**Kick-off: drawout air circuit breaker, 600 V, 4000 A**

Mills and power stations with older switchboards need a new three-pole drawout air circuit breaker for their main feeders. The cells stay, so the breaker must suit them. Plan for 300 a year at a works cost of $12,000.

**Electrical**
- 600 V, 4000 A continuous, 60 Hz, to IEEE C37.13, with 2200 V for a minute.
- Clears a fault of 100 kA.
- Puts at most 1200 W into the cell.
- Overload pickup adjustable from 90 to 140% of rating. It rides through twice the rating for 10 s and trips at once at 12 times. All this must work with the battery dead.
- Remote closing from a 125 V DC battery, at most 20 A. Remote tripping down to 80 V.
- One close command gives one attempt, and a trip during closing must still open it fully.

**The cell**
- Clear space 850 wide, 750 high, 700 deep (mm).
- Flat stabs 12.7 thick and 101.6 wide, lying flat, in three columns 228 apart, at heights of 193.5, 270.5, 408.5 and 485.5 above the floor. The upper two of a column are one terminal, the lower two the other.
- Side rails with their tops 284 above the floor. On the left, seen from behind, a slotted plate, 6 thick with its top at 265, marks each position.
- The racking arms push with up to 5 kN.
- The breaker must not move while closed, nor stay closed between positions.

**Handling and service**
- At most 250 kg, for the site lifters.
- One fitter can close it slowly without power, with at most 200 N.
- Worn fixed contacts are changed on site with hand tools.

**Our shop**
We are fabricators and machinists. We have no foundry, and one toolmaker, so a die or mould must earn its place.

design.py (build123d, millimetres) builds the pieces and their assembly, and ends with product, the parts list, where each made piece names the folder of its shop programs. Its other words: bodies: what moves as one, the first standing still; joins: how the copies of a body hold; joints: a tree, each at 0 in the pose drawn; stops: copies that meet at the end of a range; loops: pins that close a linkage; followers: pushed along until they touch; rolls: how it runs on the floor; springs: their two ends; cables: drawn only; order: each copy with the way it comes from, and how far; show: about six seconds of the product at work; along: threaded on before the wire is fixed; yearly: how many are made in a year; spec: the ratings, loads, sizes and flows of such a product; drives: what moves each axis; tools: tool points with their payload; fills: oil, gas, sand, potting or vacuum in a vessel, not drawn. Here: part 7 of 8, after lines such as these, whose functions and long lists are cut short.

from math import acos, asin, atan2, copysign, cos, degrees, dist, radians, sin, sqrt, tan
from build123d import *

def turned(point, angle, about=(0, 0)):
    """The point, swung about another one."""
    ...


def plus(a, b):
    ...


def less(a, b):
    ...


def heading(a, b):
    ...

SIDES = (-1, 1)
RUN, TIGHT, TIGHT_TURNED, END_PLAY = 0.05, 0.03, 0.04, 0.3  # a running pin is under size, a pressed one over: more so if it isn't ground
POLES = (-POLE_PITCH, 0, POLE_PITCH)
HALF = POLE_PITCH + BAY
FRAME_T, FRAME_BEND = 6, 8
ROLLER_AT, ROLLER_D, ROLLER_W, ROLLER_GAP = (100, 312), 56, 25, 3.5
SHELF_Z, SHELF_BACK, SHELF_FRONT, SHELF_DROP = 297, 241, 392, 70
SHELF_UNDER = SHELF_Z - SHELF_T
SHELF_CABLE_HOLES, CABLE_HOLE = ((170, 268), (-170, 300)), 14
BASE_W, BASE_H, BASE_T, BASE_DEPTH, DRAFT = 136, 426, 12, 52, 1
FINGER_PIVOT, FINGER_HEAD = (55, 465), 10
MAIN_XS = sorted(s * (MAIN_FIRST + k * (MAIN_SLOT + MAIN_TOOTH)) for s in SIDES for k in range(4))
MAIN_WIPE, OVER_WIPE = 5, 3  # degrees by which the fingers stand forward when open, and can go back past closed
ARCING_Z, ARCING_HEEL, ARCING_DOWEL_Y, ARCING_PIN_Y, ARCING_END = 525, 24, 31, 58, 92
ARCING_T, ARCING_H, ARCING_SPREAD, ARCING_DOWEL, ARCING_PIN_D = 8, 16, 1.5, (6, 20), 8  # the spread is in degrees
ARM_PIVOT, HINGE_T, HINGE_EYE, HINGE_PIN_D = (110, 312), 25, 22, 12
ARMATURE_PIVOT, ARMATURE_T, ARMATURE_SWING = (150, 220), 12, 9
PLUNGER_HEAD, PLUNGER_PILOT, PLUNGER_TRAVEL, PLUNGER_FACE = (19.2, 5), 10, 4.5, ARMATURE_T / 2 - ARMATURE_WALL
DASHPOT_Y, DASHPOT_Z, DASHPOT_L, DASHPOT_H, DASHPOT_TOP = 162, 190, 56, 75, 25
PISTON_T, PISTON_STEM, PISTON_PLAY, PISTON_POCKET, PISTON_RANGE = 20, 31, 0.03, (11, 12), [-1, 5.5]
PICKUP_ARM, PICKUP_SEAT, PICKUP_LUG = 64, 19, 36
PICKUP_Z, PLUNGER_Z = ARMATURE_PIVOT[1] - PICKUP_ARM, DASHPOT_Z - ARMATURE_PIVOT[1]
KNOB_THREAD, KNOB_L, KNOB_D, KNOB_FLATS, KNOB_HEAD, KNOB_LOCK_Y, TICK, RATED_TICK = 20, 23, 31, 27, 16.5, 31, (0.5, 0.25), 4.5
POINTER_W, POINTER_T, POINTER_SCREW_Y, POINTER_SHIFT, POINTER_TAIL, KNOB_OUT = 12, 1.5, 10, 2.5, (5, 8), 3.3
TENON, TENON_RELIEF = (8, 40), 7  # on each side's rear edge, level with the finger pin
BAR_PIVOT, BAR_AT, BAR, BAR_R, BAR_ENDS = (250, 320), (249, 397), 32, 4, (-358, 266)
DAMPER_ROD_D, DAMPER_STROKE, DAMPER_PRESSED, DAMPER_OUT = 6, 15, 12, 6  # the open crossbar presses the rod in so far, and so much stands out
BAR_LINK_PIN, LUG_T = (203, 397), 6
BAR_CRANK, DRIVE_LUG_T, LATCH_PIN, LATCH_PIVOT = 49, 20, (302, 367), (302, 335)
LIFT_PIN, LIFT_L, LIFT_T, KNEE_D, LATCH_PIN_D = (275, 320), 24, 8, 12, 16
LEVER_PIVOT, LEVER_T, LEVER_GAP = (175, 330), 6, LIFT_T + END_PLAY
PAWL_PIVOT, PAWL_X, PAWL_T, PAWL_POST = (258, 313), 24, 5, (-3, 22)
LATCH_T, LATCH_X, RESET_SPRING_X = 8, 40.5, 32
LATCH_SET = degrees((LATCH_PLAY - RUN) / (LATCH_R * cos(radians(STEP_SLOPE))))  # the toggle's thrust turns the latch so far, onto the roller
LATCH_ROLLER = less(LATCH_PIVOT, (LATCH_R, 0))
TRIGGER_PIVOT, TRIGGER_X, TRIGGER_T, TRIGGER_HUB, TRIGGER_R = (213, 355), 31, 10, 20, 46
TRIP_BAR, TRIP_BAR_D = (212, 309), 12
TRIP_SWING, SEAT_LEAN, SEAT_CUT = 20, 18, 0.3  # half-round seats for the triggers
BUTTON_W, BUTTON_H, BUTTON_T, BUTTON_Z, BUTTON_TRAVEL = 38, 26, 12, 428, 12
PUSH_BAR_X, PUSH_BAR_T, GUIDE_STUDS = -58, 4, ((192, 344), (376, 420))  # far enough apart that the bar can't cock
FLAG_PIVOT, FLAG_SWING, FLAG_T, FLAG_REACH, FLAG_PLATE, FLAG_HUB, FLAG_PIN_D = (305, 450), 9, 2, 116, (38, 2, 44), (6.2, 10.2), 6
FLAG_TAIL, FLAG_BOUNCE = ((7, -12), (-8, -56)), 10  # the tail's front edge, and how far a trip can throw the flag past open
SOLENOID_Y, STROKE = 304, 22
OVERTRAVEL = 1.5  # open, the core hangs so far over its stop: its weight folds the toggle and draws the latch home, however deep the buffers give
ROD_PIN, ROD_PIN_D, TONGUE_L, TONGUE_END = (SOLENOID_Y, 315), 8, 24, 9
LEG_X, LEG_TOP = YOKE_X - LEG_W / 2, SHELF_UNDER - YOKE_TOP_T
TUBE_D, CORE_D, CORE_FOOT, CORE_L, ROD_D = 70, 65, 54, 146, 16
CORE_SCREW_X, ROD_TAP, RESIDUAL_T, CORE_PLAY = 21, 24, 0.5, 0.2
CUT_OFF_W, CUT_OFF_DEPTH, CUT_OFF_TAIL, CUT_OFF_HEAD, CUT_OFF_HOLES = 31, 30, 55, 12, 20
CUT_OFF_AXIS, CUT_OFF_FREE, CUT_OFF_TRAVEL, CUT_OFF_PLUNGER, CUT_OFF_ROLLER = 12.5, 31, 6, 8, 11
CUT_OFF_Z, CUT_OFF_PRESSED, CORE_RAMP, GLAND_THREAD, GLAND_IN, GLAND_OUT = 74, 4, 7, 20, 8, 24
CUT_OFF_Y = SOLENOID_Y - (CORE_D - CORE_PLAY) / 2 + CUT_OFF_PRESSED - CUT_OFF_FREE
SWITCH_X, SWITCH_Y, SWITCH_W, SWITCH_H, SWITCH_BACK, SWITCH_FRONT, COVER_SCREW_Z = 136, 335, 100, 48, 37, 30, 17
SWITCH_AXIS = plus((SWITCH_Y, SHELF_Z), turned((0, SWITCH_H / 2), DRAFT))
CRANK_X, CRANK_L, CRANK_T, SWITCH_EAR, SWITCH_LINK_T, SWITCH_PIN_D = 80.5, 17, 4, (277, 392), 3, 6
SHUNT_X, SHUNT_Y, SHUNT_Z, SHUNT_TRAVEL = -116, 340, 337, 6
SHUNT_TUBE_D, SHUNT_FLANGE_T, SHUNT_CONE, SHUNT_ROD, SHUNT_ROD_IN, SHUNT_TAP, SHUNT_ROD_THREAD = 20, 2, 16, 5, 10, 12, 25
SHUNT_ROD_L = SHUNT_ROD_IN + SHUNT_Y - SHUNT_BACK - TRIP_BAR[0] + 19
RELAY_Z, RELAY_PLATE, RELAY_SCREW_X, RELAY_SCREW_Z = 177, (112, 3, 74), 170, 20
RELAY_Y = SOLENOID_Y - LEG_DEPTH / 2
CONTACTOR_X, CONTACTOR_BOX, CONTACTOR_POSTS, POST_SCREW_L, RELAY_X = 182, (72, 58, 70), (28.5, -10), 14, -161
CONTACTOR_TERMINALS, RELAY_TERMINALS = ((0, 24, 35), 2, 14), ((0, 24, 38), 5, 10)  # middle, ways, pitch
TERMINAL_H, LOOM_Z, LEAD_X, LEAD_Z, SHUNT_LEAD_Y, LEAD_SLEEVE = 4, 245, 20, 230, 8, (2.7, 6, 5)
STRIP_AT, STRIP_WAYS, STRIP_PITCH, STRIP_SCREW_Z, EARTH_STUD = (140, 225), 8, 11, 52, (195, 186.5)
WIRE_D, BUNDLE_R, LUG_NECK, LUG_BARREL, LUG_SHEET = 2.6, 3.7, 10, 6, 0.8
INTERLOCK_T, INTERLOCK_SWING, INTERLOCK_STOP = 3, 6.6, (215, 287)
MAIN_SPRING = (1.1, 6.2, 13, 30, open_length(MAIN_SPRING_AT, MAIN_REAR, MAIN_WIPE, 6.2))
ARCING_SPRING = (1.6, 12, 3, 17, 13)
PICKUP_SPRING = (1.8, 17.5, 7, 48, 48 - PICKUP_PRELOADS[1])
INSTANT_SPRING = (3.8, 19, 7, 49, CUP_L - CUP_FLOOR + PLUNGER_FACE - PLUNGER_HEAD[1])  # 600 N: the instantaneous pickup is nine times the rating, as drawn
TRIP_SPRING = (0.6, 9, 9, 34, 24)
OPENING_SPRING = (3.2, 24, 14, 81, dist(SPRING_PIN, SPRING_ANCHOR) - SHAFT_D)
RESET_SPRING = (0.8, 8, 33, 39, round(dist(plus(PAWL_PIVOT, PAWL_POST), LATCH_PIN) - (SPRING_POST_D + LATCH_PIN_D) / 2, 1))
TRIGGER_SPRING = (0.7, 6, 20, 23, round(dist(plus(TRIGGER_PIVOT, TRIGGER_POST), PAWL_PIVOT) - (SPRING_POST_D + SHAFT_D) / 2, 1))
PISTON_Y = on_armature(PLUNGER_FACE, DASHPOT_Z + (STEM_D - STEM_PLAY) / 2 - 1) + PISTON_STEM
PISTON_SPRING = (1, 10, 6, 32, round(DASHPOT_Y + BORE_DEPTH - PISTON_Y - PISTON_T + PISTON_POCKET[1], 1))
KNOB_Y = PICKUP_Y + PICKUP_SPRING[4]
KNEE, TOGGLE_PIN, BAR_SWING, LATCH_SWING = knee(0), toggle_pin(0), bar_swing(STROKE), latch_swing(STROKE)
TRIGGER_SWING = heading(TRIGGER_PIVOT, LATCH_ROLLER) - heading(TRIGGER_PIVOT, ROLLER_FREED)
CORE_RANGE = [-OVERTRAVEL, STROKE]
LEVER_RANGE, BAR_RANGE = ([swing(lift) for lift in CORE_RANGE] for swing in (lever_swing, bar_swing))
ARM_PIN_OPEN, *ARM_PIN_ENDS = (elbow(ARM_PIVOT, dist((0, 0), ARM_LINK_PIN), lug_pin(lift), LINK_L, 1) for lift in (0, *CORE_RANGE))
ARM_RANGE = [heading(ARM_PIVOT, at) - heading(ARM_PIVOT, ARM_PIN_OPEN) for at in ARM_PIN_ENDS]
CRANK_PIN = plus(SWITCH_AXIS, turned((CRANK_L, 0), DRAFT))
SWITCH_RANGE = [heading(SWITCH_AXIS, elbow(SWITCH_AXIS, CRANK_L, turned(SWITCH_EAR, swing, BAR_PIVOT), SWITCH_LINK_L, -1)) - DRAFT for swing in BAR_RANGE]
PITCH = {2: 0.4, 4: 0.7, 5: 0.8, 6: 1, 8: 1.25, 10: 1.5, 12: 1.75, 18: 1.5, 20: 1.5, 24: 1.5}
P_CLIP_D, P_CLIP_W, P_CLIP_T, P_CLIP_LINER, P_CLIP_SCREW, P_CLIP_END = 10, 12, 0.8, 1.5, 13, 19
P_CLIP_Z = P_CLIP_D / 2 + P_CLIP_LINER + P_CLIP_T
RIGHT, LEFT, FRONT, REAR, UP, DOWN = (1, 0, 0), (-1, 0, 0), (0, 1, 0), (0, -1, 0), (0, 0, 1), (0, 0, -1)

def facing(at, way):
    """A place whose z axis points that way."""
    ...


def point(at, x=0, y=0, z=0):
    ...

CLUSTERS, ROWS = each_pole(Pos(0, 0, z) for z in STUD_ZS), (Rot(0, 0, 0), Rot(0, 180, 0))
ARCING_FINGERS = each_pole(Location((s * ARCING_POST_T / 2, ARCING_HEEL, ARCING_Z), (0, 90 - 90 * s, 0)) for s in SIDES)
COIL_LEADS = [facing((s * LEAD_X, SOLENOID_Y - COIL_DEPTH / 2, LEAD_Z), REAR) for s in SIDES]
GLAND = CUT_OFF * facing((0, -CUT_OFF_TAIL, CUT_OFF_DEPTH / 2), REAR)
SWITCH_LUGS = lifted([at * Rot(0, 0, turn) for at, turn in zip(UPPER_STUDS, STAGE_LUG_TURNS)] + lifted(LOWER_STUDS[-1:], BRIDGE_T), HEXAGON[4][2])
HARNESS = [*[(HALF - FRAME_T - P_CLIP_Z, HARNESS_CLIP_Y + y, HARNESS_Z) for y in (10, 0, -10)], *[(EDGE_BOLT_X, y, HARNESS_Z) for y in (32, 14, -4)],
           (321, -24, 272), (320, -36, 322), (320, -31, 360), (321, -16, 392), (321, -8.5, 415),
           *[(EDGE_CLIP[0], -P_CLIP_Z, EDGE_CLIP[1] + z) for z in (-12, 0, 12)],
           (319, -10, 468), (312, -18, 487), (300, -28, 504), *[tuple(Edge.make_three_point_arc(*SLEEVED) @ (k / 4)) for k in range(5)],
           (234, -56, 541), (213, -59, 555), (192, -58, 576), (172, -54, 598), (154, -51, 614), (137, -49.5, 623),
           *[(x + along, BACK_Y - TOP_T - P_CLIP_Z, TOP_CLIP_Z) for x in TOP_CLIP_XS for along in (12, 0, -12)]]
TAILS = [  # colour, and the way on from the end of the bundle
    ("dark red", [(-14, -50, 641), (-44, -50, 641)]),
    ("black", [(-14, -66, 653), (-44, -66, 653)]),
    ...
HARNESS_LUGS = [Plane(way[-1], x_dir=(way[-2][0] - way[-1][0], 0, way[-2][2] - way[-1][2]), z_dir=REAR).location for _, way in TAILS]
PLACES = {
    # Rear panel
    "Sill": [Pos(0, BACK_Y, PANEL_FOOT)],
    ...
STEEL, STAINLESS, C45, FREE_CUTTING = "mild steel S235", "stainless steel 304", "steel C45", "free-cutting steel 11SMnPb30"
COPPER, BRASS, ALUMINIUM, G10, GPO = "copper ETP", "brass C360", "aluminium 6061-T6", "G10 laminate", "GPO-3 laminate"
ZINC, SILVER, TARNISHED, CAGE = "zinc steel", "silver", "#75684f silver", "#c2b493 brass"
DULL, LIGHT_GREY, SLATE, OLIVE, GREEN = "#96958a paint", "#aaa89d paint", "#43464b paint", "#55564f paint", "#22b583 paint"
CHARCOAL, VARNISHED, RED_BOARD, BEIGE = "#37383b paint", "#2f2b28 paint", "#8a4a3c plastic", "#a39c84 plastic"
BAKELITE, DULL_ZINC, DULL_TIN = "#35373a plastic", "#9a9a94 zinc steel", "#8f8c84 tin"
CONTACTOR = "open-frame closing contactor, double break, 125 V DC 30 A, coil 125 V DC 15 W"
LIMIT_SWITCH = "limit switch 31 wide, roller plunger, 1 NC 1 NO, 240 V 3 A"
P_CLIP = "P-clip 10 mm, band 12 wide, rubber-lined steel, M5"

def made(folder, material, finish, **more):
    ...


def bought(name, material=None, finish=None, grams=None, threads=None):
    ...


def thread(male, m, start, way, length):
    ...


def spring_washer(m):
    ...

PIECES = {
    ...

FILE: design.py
    "Face screw": bought("ISO7045 M5x30"),
    # Closing solenoid and front wheels
    "Yoke top": made("yoke_top", STEEL, LIGHT_GREY),
    "Yoke leg": made("yoke_leg", STEEL, LIGHT_GREY),
    "Yoke foot": made("yoke_foot", STEEL, LIGHT_GREY),
    "Fixed core": made("fixed_core", STEEL, ZINC),
    "Core screw": bought("ISO4762 M8x25"),
    "Core tube": made("core_tube", BRASS, "brass"),
    "Coil flange": made("coil_flange", "phenolic laminate", "#55524c plastic"),
    "Closing coil": made("closing_coil", "copper winding", "copper"),
    "Coil former": made("coil_former", "insulation winding", BEIGE),
    "Coil wrap": made("coil_wrap", "insulation winding", VARNISHED),
    "Moving core": made("moving_core", STEEL, ZINC, threads=[thread(False, 12, (0, 0, CORE_L - RESIDUAL_T), DOWN, ROD_TAP)]),
    "Residual washer": made("residual_washer", "brass C260", "brass"),
    "Push rod": made("push_rod", STAINLESS, "stainless steel", threads=[thread(True, 12, (0, 0, -3), DOWN, 17)]),
    "Core stop": made("core_stop", STAINLESS, "stainless steel"),
    "Stop spacer": made("stop_spacer", BRASS, "nickel"),
    "Stop bolt": bought("ISO4017 M8x80"),
    "Core guard": made("core_guard", STEEL, LIGHT_GREY),
    "Guard screw": bought("ISO7045 M5x12"),
    "Cut-off hanger": made("cut_off_hanger", STEEL, ZINC),
    "Hanger screw": bought("ISO7045 M5x12"),
    "Cut-off switch": bought(LIMIT_SWITCH, "PA6-GF30", "dark grey plastic", 95, [thread(False, GLAND_THREAD, (0, -CUT_OFF_TAIL, CUT_OFF_DEPTH / 2), FRONT, GLAND_IN + 1)]),
    "Cut-off plunger": bought(LIMIT_SWITCH, "stainless steel", "steel", 13),
    "Cut-off screw": bought("ISO4762 M4x35"),
    "Cut-off gland": bought("cable gland M20 x 1.5 with an insert for two wires", "PA6", "dark grey plastic", 12, [thread(True, GLAND_THREAD, (0, 0, 0), DOWN, GLAND_IN)]),
    "Leg plate": made("leg_plate", "steel DC01", LIGHT_GREY),
    "Leg screw": bought("ISO7380 M8x12", finish=DULL_ZINC),
    "Small leg screw": bought("ISO7045 M5x12"),
    "Fork plate": made("fork_plate", STEEL, LIGHT_GREY),
    "Outer fork cheek": made("outer_fork_cheek", STEEL, LIGHT_GREY),
    "Inner fork cheek": made("inner_fork_cheek", STEEL, LIGHT_GREY),
    "Fork bar": made("fork_bar", STEEL, LIGHT_GREY),
    "Fork bolt": bought("ISO4017 M10x55"),
    "Index block": made("index_block", STEEL, LIGHT_GREY),
    "Index pin": made("index_pin", C45, DULL_ZINC),
    "Index screw": bought("ISO4017 M5x35"),
    # Auxiliary switch
    "Switch case": made("switch_case", "bakelite", BAKELITE),
    "Switch screw": bought("ISO7045 M5x16"),
    "Switch finger": made("switch_finger", "phosphor bronze", SILVER, flexible=True),  # it keeps its free shape here, but the rotor's pin bends it aside by WIPER_LIFT
    "Switch stud": bought("ISO7045 M4x16", "brass", "brass"),
    "Stage bridge": made("stage_bridge", "brass C260", "brass"),
    "Stud nut": bought("ISO4032 M4", "brass", "brass"),
    "Switch lug": bought("crimp ring terminal M4, bare, 1.5-2.5 mm2", "copper, tinned", DULL_TIN, 0.7),
    "Switch lug nut": bought("ISO4032 M4", "brass", "brass"),
    "Switch rotor": made("switch_rotor", G10, BAKELITE),
    "Rotor pin": made("rotor_pin", COPPER, SILVER),
    "Switch cover": made("switch_cover", "bakelite", BAKELITE),
    "Cover screw": bought("ISO7045 M5x40"),
    "Switch crank": made("switch_crank", STEEL, ZINC),
    "Crank washer": bought("ISO7089 M4"),
    "Crank screw": bought("ISO7045 M4x10"),
    "Switch link": made("switch_link", STEEL, ZINC),
    "Switch pin": made("switch_pin", FREE_CUTTING, ZINC),
    "Switch clip": bought("DIN6799 5"),
    # Controls
    "Shunt foot": made("shunt_foot", STEEL, DULL),
    "Shunt frame": made("shunt_frame", STEEL, ZINC),
    "Shunt stop": made("shunt_stop", STAINLESS, "stainless steel"),
    "Shunt screw": bought("ISO7380 M5x12"),
    "Shunt core": made("shunt_core", FREE_CUTTING, "yellow zinc steel"),
    "Shunt clip": bought("DIN6799 12"),
    "Shunt tube": made("shunt_tube", "phenolic laminate", "black plastic"),
    "Shunt flange": made("shunt_flange", "phenolic laminate", "black plastic"),
    "Shunt coil": made("shunt_coil", "copper winding", "copper"),
    "Shunt wrap": made("shunt_wrap", "insulation winding", VARNISHED),
    "Shunt plunger": made("shunt_plunger", FREE_CUTTING, ZINC, threads=[thread(False, SHUNT_ROD, (0, 0, 0), DOWN, SHUNT_TAP)]),
    "Shunt rod": made("shunt_rod", STAINLESS, "stainless steel", threads=[thread(True, SHUNT_ROD, (0, 0, z - SHUNT_ROD_IN), way, SHUNT_ROD_THREAD) for z, way in ((0, UP), (SHUNT_ROD_L, DOWN))]),
    "Shunt nut": bought("DIN466 M5"),
    "Shunt lock nut": bought("ISO4032 M5"),
    "Relay plate": made("relay_plate", STEEL, "blackened steel"),
    "Relay plate screw": bought("ISO7380 M6x12"),
    "Relay screw": bought("ISO7045 M5x12"),
    "Contactor base": bought(CONTACTOR, "bakelite", "black plastic", 550, [thread(False, 5, (RELAY_SCREW_X - CONTACTOR_X, 0, s * RELAY_SCREW_Z), FRONT, 12) for s in SIDES]),
    "Contactor magnet": bought(CONTACTOR, "steel", DULL, 150),
    "Contactor terminal": bought(CONTACTOR, "brass", "nickel", 4),
    "Anti-pump relay": bought("anti-pump relay in a steel case, coil 125 V DC 5 W, contacts 10 A, with a two-wire 0.5 s delay timer from its common contact to its coil", "steel", LIGHT_GREY, 650, [thread(False, 5, (-RELAY_SCREW_X - RELAY_X, 0, s * RELAY_SCREW_Z), FRONT, 12) for s in SIDES]),
    "Terminal strip": bought("barrier terminal strip, 8 poles, 600 V, 30 A", "bakelite", "black plastic", 80),
    "Strip screw": bought("ISO7045 M4x12"),
    "Earth lug": bought("crimp ring terminal M5, bare, 1.5-2.5 mm2", "copper, tinned", "tin", 0.8),
    "Earth lock washer": spring_washer(5),
    "Earth screw": bought("ISO7045 M5x8"),
    "Harness lug": bought("crimp ring terminal M6, bare, 1.5-2.5 mm2", "copper, tinned", DULL_TIN, 0.9),
    "Harness sleeve": bought("insulating sleeving 10 x 1, cut to 43", "silicone", "black rubber", 1.7),
    "Harness bush": bought("flanged rubber cable bush, 16 x 13 x 27", "rubber", "black rubber", 2.6),
    "Clip band": bought(P_CLIP, ZINC, ZINC, 5.4),
    "Clip liner": {**bought(P_CLIP, "rubber", "black rubber", 1.1), "flexible": True},
    "Clip screw": bought("ISO7045 M5x8"),
    "Shelf grommet": bought("rubber grommet for a 14 mm hole, 14 x 10, 8 mm panel", "rubber", "black rubber", 1.5),
    "Lead sleeve": bought("silicone lead-out sleeve 2.7 x 6 x 5", "silicone", "black rubber", 0.13),
}


def every(*names):
    return [f"{name}-{k + 1}" for name in names for k in range(len(PLACES[name]))]


def share(n, count, *names):
    """The copies in the nth of so many equal shares: those of one pole, side or cluster."""
    return [copy for name in names for k, copy in enumerate(every(name)) if k * count // len(PLACES[name]) == n - 1]


def joined(kind, many, few):
    """Joins each copy of one piece to the copy of another that carries it."""
    return [[copy, carrier, kind] for n, carrier in enumerate(every(few), 1) for copy in share(n, len(PLACES[few]), many)]


def hinge(name, on, at, limits=None, x=0, **more):
    return {"name": name, "type": "hinge", "on": on, "moves": name, "at": (x, *at), "axis": RIGHT, **({"range": limits} if limits else {}), **more}


def slide(name, at, way, limits, **more):
    return {"name": name, "type": "slide", "on": "frame", "moves": name, "at": at, "axis": way, "range": limits, **more}


def stop(joint, at, *between):
    return {"joint": joint, "at": at, "between": between}


def follower(joint, toward, *between):
    return {"joint": joint, "between": between, "toward": toward}


def spring(name, n, sizes, start, end):
    at = PLACES[name][n - 1]
    return {"copy": f"{name}-{n}", "from": [start, point(at)], "to": [end, point(at, z=sizes[4])]}


# The clusters' fingers rock on their studs, and loose pins turn in both eyes, but each is counted with one body
BODIES = {
    "frame": ["Sill-1"],
    "core": every("Moving core", "Residual washer", "Push rod", "Rod pin"),
    "closing lever": every("Lever cheek", "Lever hub", "Socket plate", "Handle socket", "Lift pin", "Lift clip"),
    "lift link": every("Lift link"),
    "crossbar": every("Crossbar", "Crossbar arm", "Link lug", "Drive lug", "Switch ear", "Crossbar pad", "Spring pin", "Hook clip", "Lug pin", "Lug clip"),
    "inner toggle": every("Inner link", "Toggle pin", "Toggle clip"),
    "outer toggle": every("Outer link", "Knee pin"),
    "latch": every("Latch plate", "Latch pin"),
    "trigger": every("Trigger", "Trigger sleeve", "Roller pin", "Trigger post"),
    "trip bar": every("Trip bar", "Trip bail", "Bail screw", "Reset finger", "Cross pin", "Trip collar", "Collar pin"),
    "trip button": every("Push bar", "Trip button", "Button screw"),
    "shunt trip": every("Shunt plunger", "Shunt rod", "Shunt nut", "Shunt lock nut"),
    "flag": every("Flag arm", "Flag plate", "Flag hub"),
    "cut-off plunger": every("Cut-off plunger"),
    "switch rotor": every("Switch rotor", "Rotor pin", "Switch crank", "Crank washer", "Crank screw"),
    "switch link": every("Switch link", "Switch pin", "Switch clip"),
    "interlock": every("Interlock lever", "Interlock pin"),
}
JOINTS = [
    slide("core", (0, SOLENOID_Y, CORE_FOOT + CORE_L), UP, CORE_RANGE, after={"latch": -LATCH_SET}),
    hinge("closing lever", "frame", LEVER_PIVOT, LEVER_RANGE),
    hinge("lift link", "closing lever", LIFT_PIN),
    hinge("crossbar", "frame", BAR_PIVOT, BAR_RANGE),
    hinge("inner toggle", "crossbar", TOGGLE_PIN),
    # Any release frees the latch, anywhere in the stroke; the springs then drive it, and the core falls as the knee leaves the pawls
    hinge("latch", "frame", LATCH_PIVOT, [-LATCH_SWING, 0], after={"core": STROKE, "shunt trip": SHUNT_TRAVEL}),
    hinge("outer toggle", "latch", LATCH_PIN),
    hinge("trigger", "frame", TRIGGER_PIVOT, [-TRIGGER_SWING - 1, 0]),
    hinge("trip bar", "frame", TRIP_BAR, [-TRIP_SWING, 0]),
    # The trip bar's spring returns the button and the shunt trip through the bail
    slide("trip button", (PUSH_BAR_X, *GUIDE_STUDS[1]), REAR, [0, BUTTON_TRAVEL], holds_by="hand"),
    slide("shunt trip", (SHUNT_X, SHUNT_Y, SHUNT_Z), FRONT, [0, SHUNT_TRAVEL]),
    hinge("flag", "frame", FLAG_PIVOT, [-FLAG_SWING, FLAG_BOUNCE]),
    slide("cut-off plunger", (0, CUT_OFF_Y + CUT_OFF_HEAD, CUT_OFF_Z), FRONT, [CUT_OFF_PRESSED - CUT_OFF_TRAVEL, CUT_OFF_PRESSED]),
    hinge("switch rotor", "frame", SWITCH_AXIS, SWITCH_RANGE, SWITCH_X),
    hinge("switch link", "switch rotor", CRANK_PIN, x=CRANK_X),
    hinge("interlock", "frame", ROLLER_AT, [0, INTERLOCK_SWING], -HALF, holds_by="hand"),
]
LOOPS = [
    {"between": ["closing lever", "core"], "type": "slot", "at": (0, *ROD_PIN), "axis": RIGHT, "along": (0, *turned((1, 0), heading(LEVER_PIVOT, ROD_PIN)))},
    *[{"between": [body, "outer toggle"], "at": (0, *KNEE), "axis": RIGHT} for body in ("lift link", "inner toggle")],
    {"between": ["switch link", "crossbar"], "at": (CRANK_X, *SWITCH_EAR), "axis": RIGHT},
]
STOPS = [
    stop("core", -OVERTRAVEL, "Moving core-1", "Core stop-1"), stop("core", STROKE, "Residual washer-1", "Fixed core-1"),
    stop("crossbar", BAR_RANGE[0], "Crossbar arm-1", "Buffer-1"),
    stop("latch", 0, "Latch plate-1", "Shelf-1"),
    stop("trip bar", 0, "Reset finger-1", "Trip stop-1"),
    stop("trip button", 0, "Push bar-1", "Guide stud-1"), stop("trip button", BUTTON_TRAVEL, "Push bar-1", "Guide stud-1"),
    stop("shunt trip", 0, "Shunt plunger-1", "Shunt stop-1"), stop("shunt trip", SHUNT_TRAVEL, "Shunt plunger-1", "Shunt core-1"),
    stop("flag", -FLAG_SWING, "Flag arm-1", "Anchor pin-1"), stop("flag", FLAG_BOUNCE, "Flag arm-1", "Flag pin-2"),
    stop("interlock", 0, "Interlock lever-1", "Interlock stop-1"), stop("interlock", INTERLOCK_SWING, "Interlock lever-1", "Interlock stop-1"),
]
FOLLOWERS = [
    follower("trigger", 1, "Latch roller-1", "Latch plate-1"),
    follower("trip bar", 1, "Trip bail-1", *every("Push bar", "Shunt nut", "Trip screw cap", "Interlock pin")),
    follower("flag", -1, "Flag arm-1", "Drive lug-1"),
    follower("cut-off plunger", 1, "Cut-off plunger-1", "Moving core-1"),
]
ARMATURE_FRONT, ARMATURE_UP, ARMATURE_BACK = ((0, *turned((1, 0), angle - ARMATURE_SWING)) for angle in (0, 90, 180))
KNOB_TURNS = [travel * 360 / PITCH[KNOB_THREAD] for travel in (-KNOB_OUT, KNOB_Y + KNOB_L - DASHPOT_Y - PICKUP_LUG)]
SPRINGS = [spring("Trip spring", 1, TRIP_SPRING, "frame", "trip bar")]
for n in (1, 2):
    SPRINGS += [spring("Opening spring", n, OPENING_SPRING, "crossbar", "frame"), spring("Reset spring", n, RESET_SPRING, f"pawl {n}", "latch"),
                spring("Trigger spring", n, TRIGGER_SPRING, "trigger", "frame")]
    BODIES[f"pawl {n}"] = share(n, 2, "Holding pawl", "Pawl post")
    BODIES[f"latch roller {n}"] = share(n, 2, "Latch roller", "Latch bush")
    JOINTS.append(hinge(f"pawl {n}", "frame", PAWL_PIVOT, [0, 15], SIDES[n - 1] * PAWL_X))
    STOPS.append(stop(f"pawl {n}", 0, f"Holding pawl-{n}", "Shelf-1"))
    FOLLOWERS.append(follower(f"pawl {n}", -1, f"Holding pawl-{n}", "Knee pin-1"))
    JOINTS.append(hinge(f"latch roller {n}", "trigger", LATCH_ROLLER, x=SIDES[n - 1] * LATCH_X))
    BODIES[f"damper {n}"] = [f"Damper rod-{n}"]
    JOINTS.append(slide(f"damper {n}", point(PLACES["Damper"][n - 1]), UP, [DAMPER_PRESSED - DAMPER_STROKE, DAMPER_PRESSED]))
    FOLLOWERS.append(follower(f"damper {n}", 1, f"Damper rod-{n}", f"Crossbar arm-{n}"))
for name, bushes in (("Wheel", "Wheel bush"), ("Guide roller", "Roller bush")):
    for n, at in enumerate(PLACES[name], 1):
        BODIES[f"{name.lower()} {n}"] = share(n, len(PLACES[name]), name, bushes)
        JOINTS.append(hinge(f"{name.lower()} {n}", "frame", point(at)[1:], x=point(at)[0]))
for n, x in enumerate(POLES, 1):
    arm, rod, armature, plunger, piston, pickup = (f"{name} {n}" for name in ("arm", "link", "armature", "plunger", "piston", "pickup"))
    BODIES[arm] = share(n, 3, "Arm plate", "Blade boss", "Contact bar", "Contact facing", "Arcing horn", "Horn tip", "Horn dowel",
                        "Hinge pin", "Hinge disc", "Hinge washer", "Hinge nut", "Arm pin", "Arm clip")
    BODIES[rod] = share(n, 3, "Insulating link", "Link eye", "Link nut")
    BODIES[armature] = share(n, 3, "Armature", "Armature pack", "Pack screw", "Trip arm", "Trip arm screw", "Trip screw", "Trip screw cap", "Trip screw nut", "Instantaneous cup")
    BODIES[plunger] = [f"Instantaneous plunger-{n}"]
    BODIES[piston] = share(n, 3, "Dashpot piston", "Stem ring")
    BODIES[pickup] = [f"Pickup knob-{n}"]
    JOINTS += [
        hinge(arm, "frame", ARM_PIVOT, ARM_RANGE, x),
        hinge(rod, arm, ARM_PIN_OPEN, x=x),
        hinge(armature, "frame", ARMATURE_PIVOT, [0, ARMATURE_SWING], x),
        slide(plunger, point(PLACES["Instantaneous plunger"][n - 1]), ARMATURE_BACK, [0, PLUNGER_TRAVEL], on=armature),
        slide(piston, (x, PISTON_Y, DASHPOT_Z), FRONT, PISTON_RANGE),
        {**slide(pickup, (x, KNOB_Y, PICKUP_Z), REAR, KNOB_TURNS, holds_by=[f"Knob lock tip-{n}", f"Pickup knob-{n}"]),
         "type": "screw", "pitch": PITCH[KNOB_THREAD]},
    ]
    LOOPS.append({"between": [rod, "crossbar"], "at": (x, *BAR_LINK_PIN), "axis": RIGHT})
    STOPS += [
        stop(armature, 0, f"Armature-{n}", f"Gap screw-{n}"), stop(armature, ARMATURE_SWING, f"Armature pack-{n}", f"Trip yoke-{n}"),
        stop(plunger, 0, *BODIES[plunger], f"Armature-{n}"), stop(plunger, PLUNGER_TRAVEL, *BODIES[plunger], f"Instantaneous cup-{n}"),
        stop(pickup, KNOB_TURNS[0], f"Pickup knob-{n}", f"Pickup pointer-{n}"), stop(pickup, KNOB_TURNS[1], f"Pickup knob-{n}", f"Dashpot-{n}"),
    ]
    FOLLOWERS.append(follower(piston, -1, f"Dashpot piston-{n}", *BODIES[plunger]))
    SPRINGS += [spring("Instantaneous spring", n, INSTANT_SPRING, plunger, armature), spring("Pickup spring", n, PICKUP_SPRING, armature, pickup),
                spring("Piston spring", n, PISTON_SPRING, piston, "frame")]
    for k, way in ((2 * n - 1, UP), (2 * n, DOWN)):
        finger = f"arcing finger {k}"
        BODIES[finger] = [f"Arcing finger-{k}", f"Arcing tip-{k}"]
        JOINTS.append(hinge(finger, "frame", (ARCING_HEEL, ARCING_Z), [0, ARCING_SPREAD], point(ARCING_FINGERS[k - 1])[0], axis=way))
        STOPS.append(stop(finger, 0, f"Arcing finger-{k}", f"Arcing post-{n}"))
        FOLLOWERS.append(follower(finger, -1, f"Arcing tip-{k}", f"Horn tip-{n}"))
        SPRINGS.append(spring("Arcing spring", k, ARCING_SPRING, finger, "frame"))
    for k, aside in enumerate(MAIN_XS, len(MAIN_XS) * (n - 1) + 1):
        finger = f"main finger {k}"
        BODIES[finger] = [f"Main finger-{k}", f"Main tip-{k}"]
        JOINTS.append(hinge(finger, "frame", FINGER_PIVOT, [-MAIN_WIPE - OVER_WIPE, 0], x + aside))
        STOPS.append(stop(finger, 0, f"Main finger-{k}", f"Upper block-{n}"))
        FOLLOWERS.append(follower(finger, 1, f"Main tip-{k}", f"Contact facing-{2 * n - (aside < 0)}"))
        SPRINGS.append(spring("Main spring", k, MAIN_SPRING, "frame", finger))

UPRIGHTS = ["Left edge upright-1", "Upright-1", "Left centre upright-1", "Right centre upright-1", "Upright-2", "Right edge upright-1"]
JOINS = [
    # Arc welds
    *[[copy, rail, "weld"] for copy in UPRIGHTS for rail in ("Sill-1", "Head angle-1")],
    *[[tie, copy, "weld"] for k, copy in enumerate(UPRIGHTS) for tie in share(k // 2 + 1, 3, "Tie")],
    *[[copy, f"Tie-{3 * n - 1}", "weld"] for n in (1, 2, 3) for copy in share(n, 3, "Tie rib")],
    *[join for pair in (
        ("Outer outrigger cheek", "Sill"), ("Inner outrigger cheek", "Sill"), ("Outrigger cap", "Outer outrigger cheek"), ("Outrigger cap", "Inner outrigger cheek"),
        ("Side plate", "Shelf"), ("Side post", "Side plate"), ("Pivot bracket", "Shelf"), ("Shunt foot", "Shelf"),
        ("Crossbar arm", "Crossbar"), ("Link lug", "Crossbar"), ("Drive lug", "Crossbar"), ("Switch ear", "Crossbar"), ("Crossbar pad", "Crossbar"),
        ("Left mechanism side", "Mechanism front"), ("Right mechanism side", "Mechanism front"), ("Lever cheek", "Socket plate"), ("Lever cheek", "Lever hub"),
        ("Handle socket", "Socket plate"), ("Flag plate", "Flag arm"), ("Flag hub", "Flag arm"), ("Yoke leg", "Yoke top"), ("Interlock pin", "Interlock lever"),
        ("Outer fork cheek", "Fork plate"), ("Inner fork cheek", "Fork plate"), ("Fork bar", "Outer fork cheek"), ("Fork bar", "Inner fork cheek"),
    ) for join in joined("weld", *pair)],
    ["Index block-1", "Outer fork cheek-2", "weld"],
    # Silver brazing in the furnace
    *[[stud, f"{('Lower', 'Upper')[k // 2 % 2]} block-{k // 4 + 1}", "braze"] for k, stud in enumerate(every("Stud"))],

    *[join for pair in (
        ("Hinge bar", "Lower block"), ("Main tip", "Main finger"), ("Blade boss", "Arm plate"), ("Arm plate", "Contact bar"), ("Contact facing", "Contact bar"),
        ("Arcing post", "Upper block"), ("Arcing tip", "Arcing finger"), ("Horn tip", "Arcing horn"),
    ) for join in joined("braze", *pair)],
    # Press fits
    *[join for pair in (
        ("Wheel bush", "Wheel"), ("Roller bush", "Guide roller"), ("Spring pin", "Drive lug"), ("Latch plate", "Latch pin"), ("Rod pin", "Push rod"),
        ("Pawl post", "Holding pawl"), ("Cross pin", "Trip bar"), ("Spring peg", "Shelf"), ("Guide stud", "Left mechanism side"),
        ("Horn dowel", "Arcing horn"), ("Arcing dowel", "Arcing post"), ("Foot dowel", "Yoke top"), ("Latch bush", "Latch roller"), ("Collar pin", "Trip bar"),
        ("Trigger", "Trigger sleeve"), ("Roller pin", "Trigger"), ("Trigger post", "Trigger"), ("Outer link", "Knee pin"), ("Core tube", "Fixed core"), ("Rotor pin", "Switch rotor"),
    ) for join in joined("press", *pair)],
    ["Interlock stop-1", "Side plate-1", "press"], ["Harness bush-1", "Side post-2", "press"],
    ["Trip bush-1", "Left mechanism side-1", "press"], ["Trip bush-2", "Right mechanism side-1", "press"],
    # Adhesive; on the threads it is thread locker, which also seals, and on the coils their varnish
    *[join for pair in (
        ("Chute liner", "Chute side"), ("Buffer", "Shelf"), ("Rating plate", "Shelf"), ("Port plug", "Dashpot"), ("Fill plug", "Dashpot"), ("Trip screw cap", "Trip screw"), ("Shunt rod", "Shunt plunger"),
        ("Instantaneous cup", "Armature"), ("Gap screw", "Dashpot"), ("Cluster retainer", "Stud"), ("Coil flange", "Closing coil"), ("Shunt coil", "Shunt tube"), ("Shunt flange", "Shunt coil"),
        ("Coil former", "Closing coil"), ("Coil wrap", "Closing coil"), ("Shunt wrap", "Shunt coil"),
    ) for join in joined("glue", *pair)],
    *[[sleeve, f"{coil} coil-1", "glue"] for n, coil in ((1, "Closing"), (2, "Shunt")) for sleeve in share(n, 2, "Lead sleeve")],
    *joined("overmould", "Base insert", "Pole base"),
]


def put(copies, way=None, travel=60, **more):
    return {"put": copies, **({"from": way, "travel": travel} if way else {}), **more}


def group(name, *steps):
    return {"group": name, "steps": steps}


def both_ways(copies, travel=60, inward=False):
    """Pairs of copies, which come from their own sides, or from between them."""
    return [put(copies[k::2], way, travel) for k, way in enumerate((RIGHT, LEFT) if inward else (LEFT, RIGHT))]


def pinned(pins, clips, travel):
    return [put(pins, LEFT, travel), put(clips, REAR, 20)]


def bushed(name, bushes, n):
    """A wheel or roller, with a bush pressed in from each side."""
    inner, outer = share(n, len(PLACES[name]), bushes)
    return group(f"{name.lower()} {n}", put([f"{name}-{n}"]), *both_ways([outer, inner], 20, inward=n % 2 == 0))


def cluster_steps(n):
    rows = ((2 * n - 1, UP), (2 * n, DOWN))
    return [
        group(f"cluster {n}", put([f"Cluster cage-{n}"]),
              *[put(share(k, 24, name), way, 30) for k, way in rows for name in ("Cluster finger", "Cluster leaf")],
              put(share(n, 12, "Cluster stay"), UP, 70), *pinned(share(n, 12, "Cluster pin"), share(n, 12, "Cluster clip"), 120)),
        put([f"@cluster {n}"], REAR),
        *both_ways(share(n, 12, "Cluster retainer"), 25),
    ]


def pole_steps(n):
    def own(*names):
        return share(n, 3, *names)

    def clamped(k):
        return [put([f"Hinge pin-{k}"], LEFT, 100), *[put([copy], RIGHT) for copy in share(k, 6, "Hinge disc", "Hinge washer", "Hinge nut")]]

    mains = list(enumerate(MAIN_XS, len(MAIN_XS) * (n - 1) + 1))  # each is pinched on its disc as it goes into its slot
    return [
        group(f"lower terminal {n}", put(own("Lower block")), put(own("Stud")[:2], REAR), put(own("Hinge bar"), FRONT)),
        group(f"upper terminal {n}", put(own("Upper block")), put(own("Stud")[2:], REAR), put(own("Arcing post"), UP)),
        *[group(finger.lower(), put([finger]), put([tip], FRONT)) for finger, tip in zip(own("Main finger", "Arcing finger"), own("Main tip", "Arcing tip"))],
        *[group(f"sprung finger {k}", put([f"@main finger-{k}"]), put([f"Finger disc-{k}"], RIGHT if x > 0 else LEFT)) for k, x in mains],
        group(f"fixed contact {n}", put([f"@upper terminal {n}"]), put(own("Arcing dowel"), LEFT), put(own("Main spring"), FRONT),
              *[put([f"@sprung finger {k}"], FRONT) for k, _ in mains], *pinned(own("Finger pin"), own("Finger clip"), 110), put(own("Finger guide"), DOWN), put(own("Guide screw"), DOWN),
              put(own("Arc runner", "Chute post"), UP), put(own("Runner screw", "Post washer"), UP), put(own("Post bolt"), UP),
              *[put([f"@{finger.lower()}"], FRONT, 80) for finger in own("Arcing finger")], *both_ways(own("Arcing spring")), put(own("Arcing washer"), RIGHT),
              put(own("Arcing pin"), LEFT), put(own("Arcing clip"), REAR, 14)),
        *[group(f"blade {k}", put([f"Arm plate-{k}"]), put(share(k, 6, "Blade boss"), way), put([f"Contact bar-{k}"], REAR), put([f"Contact facing-{k}"], REAR))
          for k, way in ((2 * n - 1, RIGHT), (2 * n, LEFT))],
        group(f"horn {n}", put(own("Arcing horn")), put(own("Horn tip"), REAR)),
        group(f"arm {n}", put([f"@horn {n}"]), put(own("Horn dowel"), LEFT), *both_ways([f"@blade {2 * n - 1}", f"@blade {2 * n}"]), *clamped(2 * n)),
        group(f"armature {n}", put(own("Armature")), put(own("Trip arm"), ARMATURE_FRONT),
              *[put(own(name), ARMATURE_BACK) for name in ("Trip arm screw", "Instantaneous plunger", "Instantaneous spring", "Instantaneous cup")],
              *[put(own(name), ARMATURE_UP) for name in ("Armature pack", "Pack screw", "Trip screw", "Trip screw nut", "Trip screw cap")]),
        group(f"piston {n}", put(own("Dashpot piston")), put(own("Stem ring"), REAR, 20)),
        group(f"dashpot {n}", put(own("Dashpot")), put(own("Port plug")[:1] + own("Piston spring"), REAR), put([f"@piston {n}"], REAR), put(own("Cap seal"), REAR), put(own("Dashpot cap"), REAR),
              put(own("Port plug")[1:] + own("Delay needle"), RIGHT), *[put(own(name), RIGHT) for name in ("Valve seal", "Valve cap")], put(own("Fill plug"), UP)),
        group(f"trip unit {n}", put([f"@dashpot {n}"]), put([f"@armature {n}"], REAR), *both_ways(own("Trip cheek")), put(own("Cheek bolt")[2:], LEFT), put(own("Cheek nut")[2:], RIGHT),
              *pinned(own("Armature pin"), own("Armature clip"), 60), put(own("Gap screw"), REAR)),
        group(f"link {n}", put(own("Link eye")), *[put(own(name), (0, *less(ARM_PIN_OPEN, BAR_LINK_PIN))) for name in ("Link nut", "Insulating link")]),
        group(f"moving contact {n}", put([f"@lower terminal {n}"]), put(own("Trip yoke"), UP, 100), put(own("Yoke screw"), UP, 100),
              put([f"@trip unit {n}"], FRONT, 90), put(own("Cheek bolt")[:2], LEFT), put(own("Cheek nut")[:2], RIGHT),
              *[put(own(name), FRONT, 90) for name in ("Trip case", "Case screw", "Pickup spring", "Pickup knob")], put(own("Knob lock", "Knob lock tip"), DOWN, 20),
              put(own("Pickup pointer"), DOWN, 20), put(own("Pointer screw"), DOWN, 20), put([f"@arm {n}"], UP), *clamped(2 * n - 1),
              put([f"@link {n}"], FRONT), *pinned(own("Arm pin"), own("Arm clip"), 90)),
        group(f"base {n}", put(own("Pole base")), put(own("Base insert"), REAR)),
        group(f"pole {n}", put([f"@base {n}"]), put([f"@fixed contact {n}"], FRONT, 140), put([f"@moving contact {n}"], FRONT, 140),
              *[put(own(name), REAR, 100) for name in ("Bolt strip", "Terminal washer", "Terminal bolt")]),
        put([f"@pole {n}"], FRONT, 90), put(own("Pole washer"), REAR), put(own("Pole bolt"), REAR, 90),
    ]


def chute_steps(n):
    left, right = 2 * n - 1, 2 * n
    return [
        *[group(f"chute wall {k}", put([f"Chute side-{k}"]), put([f"Chute liner-{k}"], way)) for k, way in ((left, RIGHT), (right, LEFT))],
        group(f"chute {n}", put([f"Chute back-{n}"]),
              put([f"@chute wall {left}"], LEFT), *[put([f"Chute {board}-{n}"], RIGHT, 130) for board in ("front", "floor")], put(share(left, 6, "Side screw"), LEFT),
              put(share(n, 3, "Arc plate", "Chute baffle"), RIGHT, 130), put([f"@chute wall {right}"], RIGHT), put(share(right, 6, "Side screw"), RIGHT)),
        put([f"@chute {n}"], path=[(0, TENON[0] + END_PLAY, 0), (0, 0, 44), (0, 80, 24), (0, 0, 260)]), put(share(n, 3, "Chute screw"), FRONT),
    ]


PANEL_STEPS = [
    put(["Sill-1"]), put(UPRIGHTS, UP), put(every("Tie"), REAR), put(every("Tie rib"), REAR), put(["Head angle-1"], UP),
    put(every("Outer outrigger cheek", "Inner outrigger cheek"), REAR), put(every("Outrigger cap"), UP),
    put(["Top plate-1"], REAR), put(every("Lifting lug", "Phase barrier"), FRONT), put(every("Top bolt", "Lug bolt", "Barrier bolt"), FRONT, 220),
    put(every("Corner washer", "Square nut"), REAR), put(every("Corner nut"), REAR),
    put(["Earth shoe-1"], REAR), put(every("Earth bolt"), FRONT, 80), put(every("Earth washer"), REAR), put(every("Earth nut"), REAR),
    *[step for n in (1, 2) for step in (bushed("Wheel", "Wheel bush", n), put([f"@wheel {n}"], REAR, 90))],
    *both_ways(share(1, 2, "Wheel axle"), 80), *both_ways(share(1, 3, "Axle nut"), 20, inward=True),
]
SHELF_STEPS = [
    group("shelf", put(["Shelf-1"]), *both_ways(every("Side plate")), put(every("Side post"), REAR), put(every("Pivot bracket", "Shunt foot"), UP)),
    *[bushed("Guide roller", "Roller bush", n) for n in (1, 2)],
    group("interlock", put(["Interlock lever-1"]), put(["Interlock pin-1"], RIGHT)),
]
SWITCH_OUT, SWITCH_IN = ((0, *turned((s, 0), DRAFT)) for s in (1, -1))
SWITCH_STEPS = [
    group("rotor", put(["Switch rotor-1"]), put(every("Rotor pin")[:-1], SWITCH_OUT, 20), put(every("Rotor pin")[-1:], (0, *turned((0, 1), DRAFT)), 20),
          *[put(every(name), LEFT, 20) for name in ("Switch crank", "Crank washer", "Crank screw")]),
    group("auxiliary switch", put(["Switch case-1"]), put(every("Switch finger"), SWITCH_OUT), put(every("Switch stud"), SWITCH_OUT, 70),
          *[put(every(name), SWITCH_IN, 20) for name in ("Stage bridge", "Stud nut", "Switch lug", "Switch lug nut")],
          *[put([copy], SWITCH_OUT) for copy in ("@rotor", "Switch cover-1", "Cover screw-1")]),
]
SOLENOID_STEPS = [
    group("yoke", put(["Yoke top-1"]), put(every("Yoke leg"), DOWN)),
    group("core", put(["Moving core-1"]), put(["Residual washer-1"], UP), put(["Push rod-1"], UP)),
    group("closing coil", put(["Coil former-1"]), put(["Closing coil-1"], in_place="wound"), put(["Coil wrap-1"], UP, 140)),
    *[group(f"fork {n}", put([f"Fork plate-{n}"]), put(share(n, 2, "Outer fork cheek", "Inner fork cheek"), DOWN), put([f"Fork bar-{n}"], FRONT), *more)
      for n, more in ((1, []), (2, [put(["Index block-1"], RIGHT)]))],
    *[bushed("Wheel", "Wheel bush", n) for n in (3, 4)],
    group("solenoid", put(["@yoke"]), put(["Fixed core-1"], DOWN, 150), put(every("Core screw"), UP),
          *[put([copy], DOWN, 180) for copy in ("Core tube-1", "Coil flange-1", "@closing coil", "Coil flange-2")],
          put(every("Yoke foot"), DOWN), put(["@fork 1"], DOWN), put(["@fork 2"], DOWN), put(every("Fork bolt"), DOWN, 140),
          put(["@wheel 3"], DOWN), put(["@wheel 4"], DOWN), *both_ways(share(2, 2, "Wheel axle"), 80), *both_ways(share(2, 3, "Axle nut"), 20, inward=True),
          put(["@core"], DOWN, 290), put(every("Stop spacer"), DOWN, 120), put(["Core stop-1"], REAR, 100),
          *[put(every(name), DOWN, 120) for name in ("Stop bolt", "Core guard", "Guard screw", "Cut-off hanger", "Hanger screw")],
          put(every("Cut-off switch", "Cut-off plunger"), REAR), put(every("Cut-off screw"), RIGHT, 180), put(["Cut-off gland-1"], REAR, 20),
          put(["Index pin-1"], RIGHT), put(["Index screw-1"], UP), put(every("Leg plate"), FRONT), put(every("Leg screw", "Small leg screw"), FRONT),
          put(every("Relay plate"), REAR), put(every("Relay plate screw"), REAR), put(every("Contactor base", "Contactor magnet", "Contactor terminal"), FRONT, 130),
          put(["Anti-pump relay-1"], FRONT, 130), put(every("Relay screw") + share(1, 2, "Lead sleeve"), REAR),
          *[put([f"Clip band-{n}", f"Clip liner-{n}"], REAR) for n in (2, 3)], put(every("Clip screw")[1:3], REAR)),
]
MECHANISM_STEPS = [
    group("mechanism frame", put(["Mechanism front-1"]), *both_ways(every("Left mechanism side", "Right mechanism side"))),
    group("lever", put(["Lever hub-1"]), *both_ways(every("Lever cheek")), put(["Socket plate-1"], FRONT), put(["Handle socket-1"], FRONT)),
    *[group(f"pawl {n}", put([f"Holding pawl-{n}"]), put([f"Pawl post-{n}"], way)) for n, way in ((1, LEFT), (2, RIGHT))],
    *[group(f"latch roller {n}", put([f"Latch roller-{n}"]), put([f"Latch bush-{n}"], way)) for n, way in ((1, RIGHT), (2, LEFT))],
    group("triggers", put(["Trigger sleeve-1"]), *both_ways(every("Trigger")), *both_ways(every("Trigger post"), 21, inward=True),
          *both_ways(every("Roller pin")), *both_ways(["@latch roller 1", "@latch roller 2"])),
    group("toggle", put(["Knee pin-1"]), put(["Lift link-1"], LEFT), *both_ways(every("Inner link")), *both_ways(every("Outer link")),
          put(["@lever"], DOWN), put(["Lift pin-1"], LEFT), put(["Lift clip-1"], REAR, 20), put(["Latch pin-1"], LEFT, 90), *both_ways(every("Latch plate"))),
    group("mechanism", put(["@mechanism frame"]), put(every("Guide stud"), LEFT), *both_ways(every("Trip bush")), put(["@toggle"], DOWN, 110),
          put(every("Lever spacer"), REAR), *pinned(["Lever pin-1"], every("Lever clip"), 110), *both_ways(every("Latch trunnion")), put(every("Trunnion clip"), REAR, 22),
          *[put([f"@pawl {n}"], path=[(0, -3, 0), (0, 0, -90)]) for n in (1, 2)], put(every("Pawl block"), DOWN), *both_ways(every("Pawl shaft")), put(every("Pawl clip"), REAR, 14),
          put(["@triggers"], path=[(0, -6, 10), (0, 0, 130)]), *pinned(["Trigger shaft-1"], every("Trigger clip"), 110), put(every("Trigger spring"), DOWN),
          put(every("Reset spring"), UP, 140), *pinned(["Anchor pin-1"], every("Anchor clip"), 110)),
    group("crossbar", put(["Crossbar-1"]), put(every("Crossbar arm"), DOWN), put(every("Link lug"), REAR), put(every("Drive lug", "Switch ear", "Crossbar pad"), FRONT)),
    group("crossbar with pin", put(["@crossbar"]), put(["Spring pin-1"], LEFT)),
    group("flag", put(["Flag arm-1"]), put(["Flag hub-1"], LEFT), put(["Flag plate-1"], FRONT)),
    group("button", put(["Push bar-1"]), put(["Trip button-1"], FRONT), put(every("Button screw"), REAR)),
    group("shunt coil", put(["Shunt coil-1"]), put(["Shunt wrap-1"], FRONT), put(["Shunt flange-1"], FRONT), put(["Shunt flange-2"], REAR),
          put(share(2, 2, "Lead sleeve"), LEFT)),
    group("shunt plunger", put(["Shunt plunger-1"]), put(["Shunt rod-1"], REAR)),
]
OPERATOR_STEPS = [
    put(["@shelf"]), put(every("Terminal strip", "Earth lug"), LEFT), put(["Clip band-1", "Clip liner-1", "Earth lock washer-1"], LEFT),
    put(every("Strip screw", "Earth screw") + ["Clip screw-1"], LEFT),
    put(every("Buffer", "Spring peg", "Shelf grommet"), UP), put(["Rating plate-1"], FRONT), put(["Interlock stop-1"], LEFT),
    put(every("Damper", "Damper rod"), DOWN), put(every("Damper nut"), DOWN, 100),
    put(["@mechanism"], UP), put(["@auxiliary switch"], UP), put(every("Switch screw"), DOWN), put(["@solenoid"], DOWN, 120),
    put(["Rod pin-1"], path=[(-90, 0, 0), (0, 0, 200)]), put(every("Foot dowel", "Foot washer"), UP), put(every("Foot bolt"), UP),
    put(["@button"], path=[(-95, 0, 0), (0, 0, 250)]), put(every("Guide clip"), REAR, 20),
    put(every("Trip spring"), UP), put(["Reset finger-1"], UP), put(every("Trip collar"), REAR), put(["Trip bar-1"], RIGHT, 700),
    put(every("Cross pin", "Collar pin"), (0, -1, 1), 220), put(["Trip bail-1"], REAR, 240), put(every("Bail screw"), (0, -1, 1), 220),
    put(["Trip stop-1"], UP), put(every("Trip stop screw"), UP),
    put(["Shunt stop-1"], UP), put(["Shunt frame-1"], UP), put(every("Shunt screw"), UP), put(["@shunt coil"], UP), put(["Shunt tube-1"], FRONT, 80),
    put(["@shunt plunger"], FRONT, 160), put(["Shunt core-1"], FRONT), put(["Shunt clip-1"], LEFT, 40),
    put(["Shunt nut-1"], REAR, 20), put(["Shunt lock nut-1"], REAR, 20),
    put(["@crossbar with pin"], UP, 180), put(every("Crossbar washer"), path=[(0, 0, 35), (0, -260, 0)]),
    *[put([pin], path=[(-50 * s, 0, 0), (0, 0, 35), (0, -260, 0)]) for pin, s in zip(every("Crossbar pin"), SIDES)],
    put(every("Crossbar clip"), path=[(0, -15, 0), (0, 0, 35), (0, -240, 0)]),
    put(["Toggle pin-1"], path=[(-35, 0, 0), (0, 0, 3.5), (0, -260, 0)]), put(every("Toggle clip"), REAR, 260), put(every("Opening spring", "Hook clip"), UP, 80),
    put(["@flag"], UP, 80), *pinned(every("Flag pin"), every("Flag clip"), 110),
    put(["Switch link-1"], UP, 180), put(every("Switch pin"), path=[(-14, 0, 0), (0, 0, 180)]), put(every("Switch clip"), UP, 180),
    *both_ways(["@interlock", "Roller washer-1"]), *both_ways(["@guide roller 1", "@guide roller 2"]), *both_ways(every("Roller stud"), 70),
    *both_ways(share(3, 3, "Axle nut"), 20, inward=True),
]
ORDER = [
    *PANEL_STEPS, *[step for n in (1, 2, 3) for step in pole_steps(n)],
    *SHELF_STEPS, *SWITCH_STEPS, *SOLENOID_STEPS, *MECHANISM_STEPS, group("operator", *OPERATOR_STEPS),
    put(["@operator"], path=[(0, 0, 14), (0, 300, 0)]), put(every("Edge washer"), REAR), put(every("Edge bolt"), REAR), put(["Harness bush-1"], FRONT, 40),
    put(every("Lug pin"), path=[(-80, 0, 0), (0, 0, 300)]), put(every("Lug clip"), REAR, 20), *[step for n in (1, 2, 3) for step in chute_steps(n)],
    put(["Faceplate-1"], FRONT), put(["Escutcheon-1"], FRONT), put(every("Face screw"), FRONT),
    *[step for n in range(1, len(CLUSTERS) + 1) for step in cluster_steps(n)], *[put([f"Clip band-{n}", f"Clip liner-{n}"], REAR) for n in (4, 5, 6)], put(every("Clip screw")[3:], REAR),
    put(["Harness sleeve-1"], in_place="threaded"), put(every("Harness lug"), REAR),
]


def wire(colour, *points, first, last):
    """A control wire through the points, which leaves and arrives along first and last. It bends most on its longer spans."""
    spans = [Vector(b) - Vector(a) for a, b in zip(points, points[1:])]
    ways = [Vector(first), *[a / a.length**2 + b / b.length**2 for a, b in zip(spans, spans[1:])], Vector(last)]
    return {"d": WIRE_D, "finish": f"{colour} plastic", "through": [["frame", at, tuple(way.normalized())] for at, way in zip(points, ways)]}


def terminal(n, side):
    """The screw of the strip's nth way, counted from the top: toward the panel (-1) or the front (1)."""
    return HALF - FRAME_T - 8, STRIP_AT[0] + side * 10.5, STRIP_AT[1] + ((STRIP_WAYS + 1) / 2 - n) * STRIP_PITCH


def harness_wire(n):
    """Seven wires are laid round the earth wire."""
    colour, tail = TAILS[n - 1]
    spine, bundle, outward = [Vector(at) for at in HARNESS], [], Vector(UP).rotate(Axis.Y, 360 * n / (len(TAILS) - 1))
    for at, before, after in zip(spine, spine[:1] + spine, spine[1:] + spine[-1:]):
        way = (after - before).normalized()
        outward = (outward - way * outward.dot(way)).normalized()
        bundle.append(tuple(at + outward * (BUNDLE_R if n < len(TAILS) else 0)))
    lug = HARNESS_LUGS[n - 1]
    mouth = point(lug, LUG_NECK + LUG_BARREL, 0, 2)
    return wire(colour, terminal(n, -1), *bundle, *tail[:-2], mouth, first=REAR, last=tuple(Vector(point(lug, z=2)) - Vector(mouth)))


def from_strip(n, *points, last, second=False):
    """A second wire under the same screw lies on top of the first."""
    x, y, z = terminal(n, 1)
    return wire(TAILS[n - 1][0], (x, y, z), (x - (14 if second else 6), y + 30, z), *points, first=FRONT, last=last)


def through_shelf(hole, lane):
    """Under and over the shelf, in one of six lanes of a grommet."""
    x, y = plus(SHELF_CABLE_HOLES[hole], turned((3, 0), 60 * lane))
    return [(x, y, z) for z in (SHELF_UNDER - 14, SHELF_UNDER - 2, SHELF_Z + 2, SHELF_Z + 8)]


def on_terminal(unit, row, way, n):
    middle, ways, pitch = row
    return point(PLACES[unit][0] * facing(middle, way), (n - (ways - 1) / 2) * pitch, 0, TERMINAL_H)


def on_contactor(n):
    return on_terminal("Contactor base", CONTACTOR_TERMINALS, UP, n)


def to_switch(n, lane, *bight):
    """Up through the shelf, and round in a bight into the nth lug of the auxiliary switch."""
    return [*through_shelf(0, lane), *bight, point(SWITCH_LUGS[n], LUG_NECK + LUG_BARREL, 0, 2)]


def out_of(lug):
    return lug.x_axis.direction


def on_post(n):
    """Down onto one of the contactor's two main terminals, behind its head."""
    x, y, z = point(PLACES["Contactor terminal"][n], z=-WIRE_D)
    return (x, y, z + 40), (x, y, z + 2.5)


def from_cut_off(side, lane, n):
    """One of the cut-off switch's two wires: out of its gland, up to the loom and on to the relay's nth terminal."""
    gland = [point(GLAND, side * WIRE_D, 0, z) for z in (-GLAND_IN - 1, 0, GLAND_OUT - 2, GLAND_OUT)]
    x, y, z = gland[-1]
    rise = [(at + side * WIRE_D, *rest) for at, *rest in ((-52, 174, 104), (-60, 218, 170), (-62, 230, 222))]
    return wire("dark orange", *gland, (x - 24, y - 18, z + 6), *rise, *behind_yoke(lane, -84, -122), *to_relay(n, low=True), first=REAR, last=DOWN)


def on_relay(n):
    return on_terminal("Anti-pump relay", RELAY_TERMINALS, UP, n)


def to_relay(n, low=False):
    x, y, z = on_relay(n)
    return (x + 4, y - 12, z + (16 if low else 22)), (x, y, z)


def into(lead):
    """Through a lead-out's sleeve to the winding."""
    return point(lead, z=LEAD_SLEEVE[2] + 1), point(lead, z=LEAD_SLEEVE[2]), point(lead)


def to_closing_coil(n):
    return point(COIL_LEADS[n], 14, 4 + 4 * (1 - n), 20), *into(COIL_LEADS[n])


def behind_yoke(lane, start, end):
    """Along x in one of the loom's seven lanes, through the clips on the yoke's legs."""
    clips = [s * LEG_X + t * P_CLIP_W for s in SIDES for t in (-1, 0, 1) if min(start, end) < s * LEG_X < max(start, end)]
    y, z = plus((RELAY_Y - P_CLIP_Z, LOOM_Z), turned((BUNDLE_R, 0), 360 * lane / 7))
    return [(x, y, z) for x in sorted([start, *clips, end], reverse=start > end)]


# Supplies: the main circuit, 600 V AC 4000 A, comes from the cell's stabs through the clusters.
# Control, 125 V DC from the station battery and fused in the cell, comes by the harness to the terminal strip:
#   1 plus, 15 A -> contactor's contact -> closing coil -> 2 minus
#   3 close command -> anti-pump relay's break contact -> contactor's coil -> 2 minus
#   3 close command -> cut-off switch, made once the core is up, or after half a second the timer in the relay's case
#     -> relay's coil -> 2 minus. The relay drops the contactor,
#     and holds itself by its make contact for as long as the command lasts, so that a breaker that trips doesn't close again.
#   4 trip command, 1.3 A -> two a stages of the auxiliary switch in series -> shunt coil -> 5 minus
#   1 plus -> a stage -> 6 signal closed, and -> b stage -> 7 signal open;  8 earth, on the side plate
COIL_MINUS, COIL_PLUS, BREAK, COMMON, MAKE = range(5)  # the relay's terminals
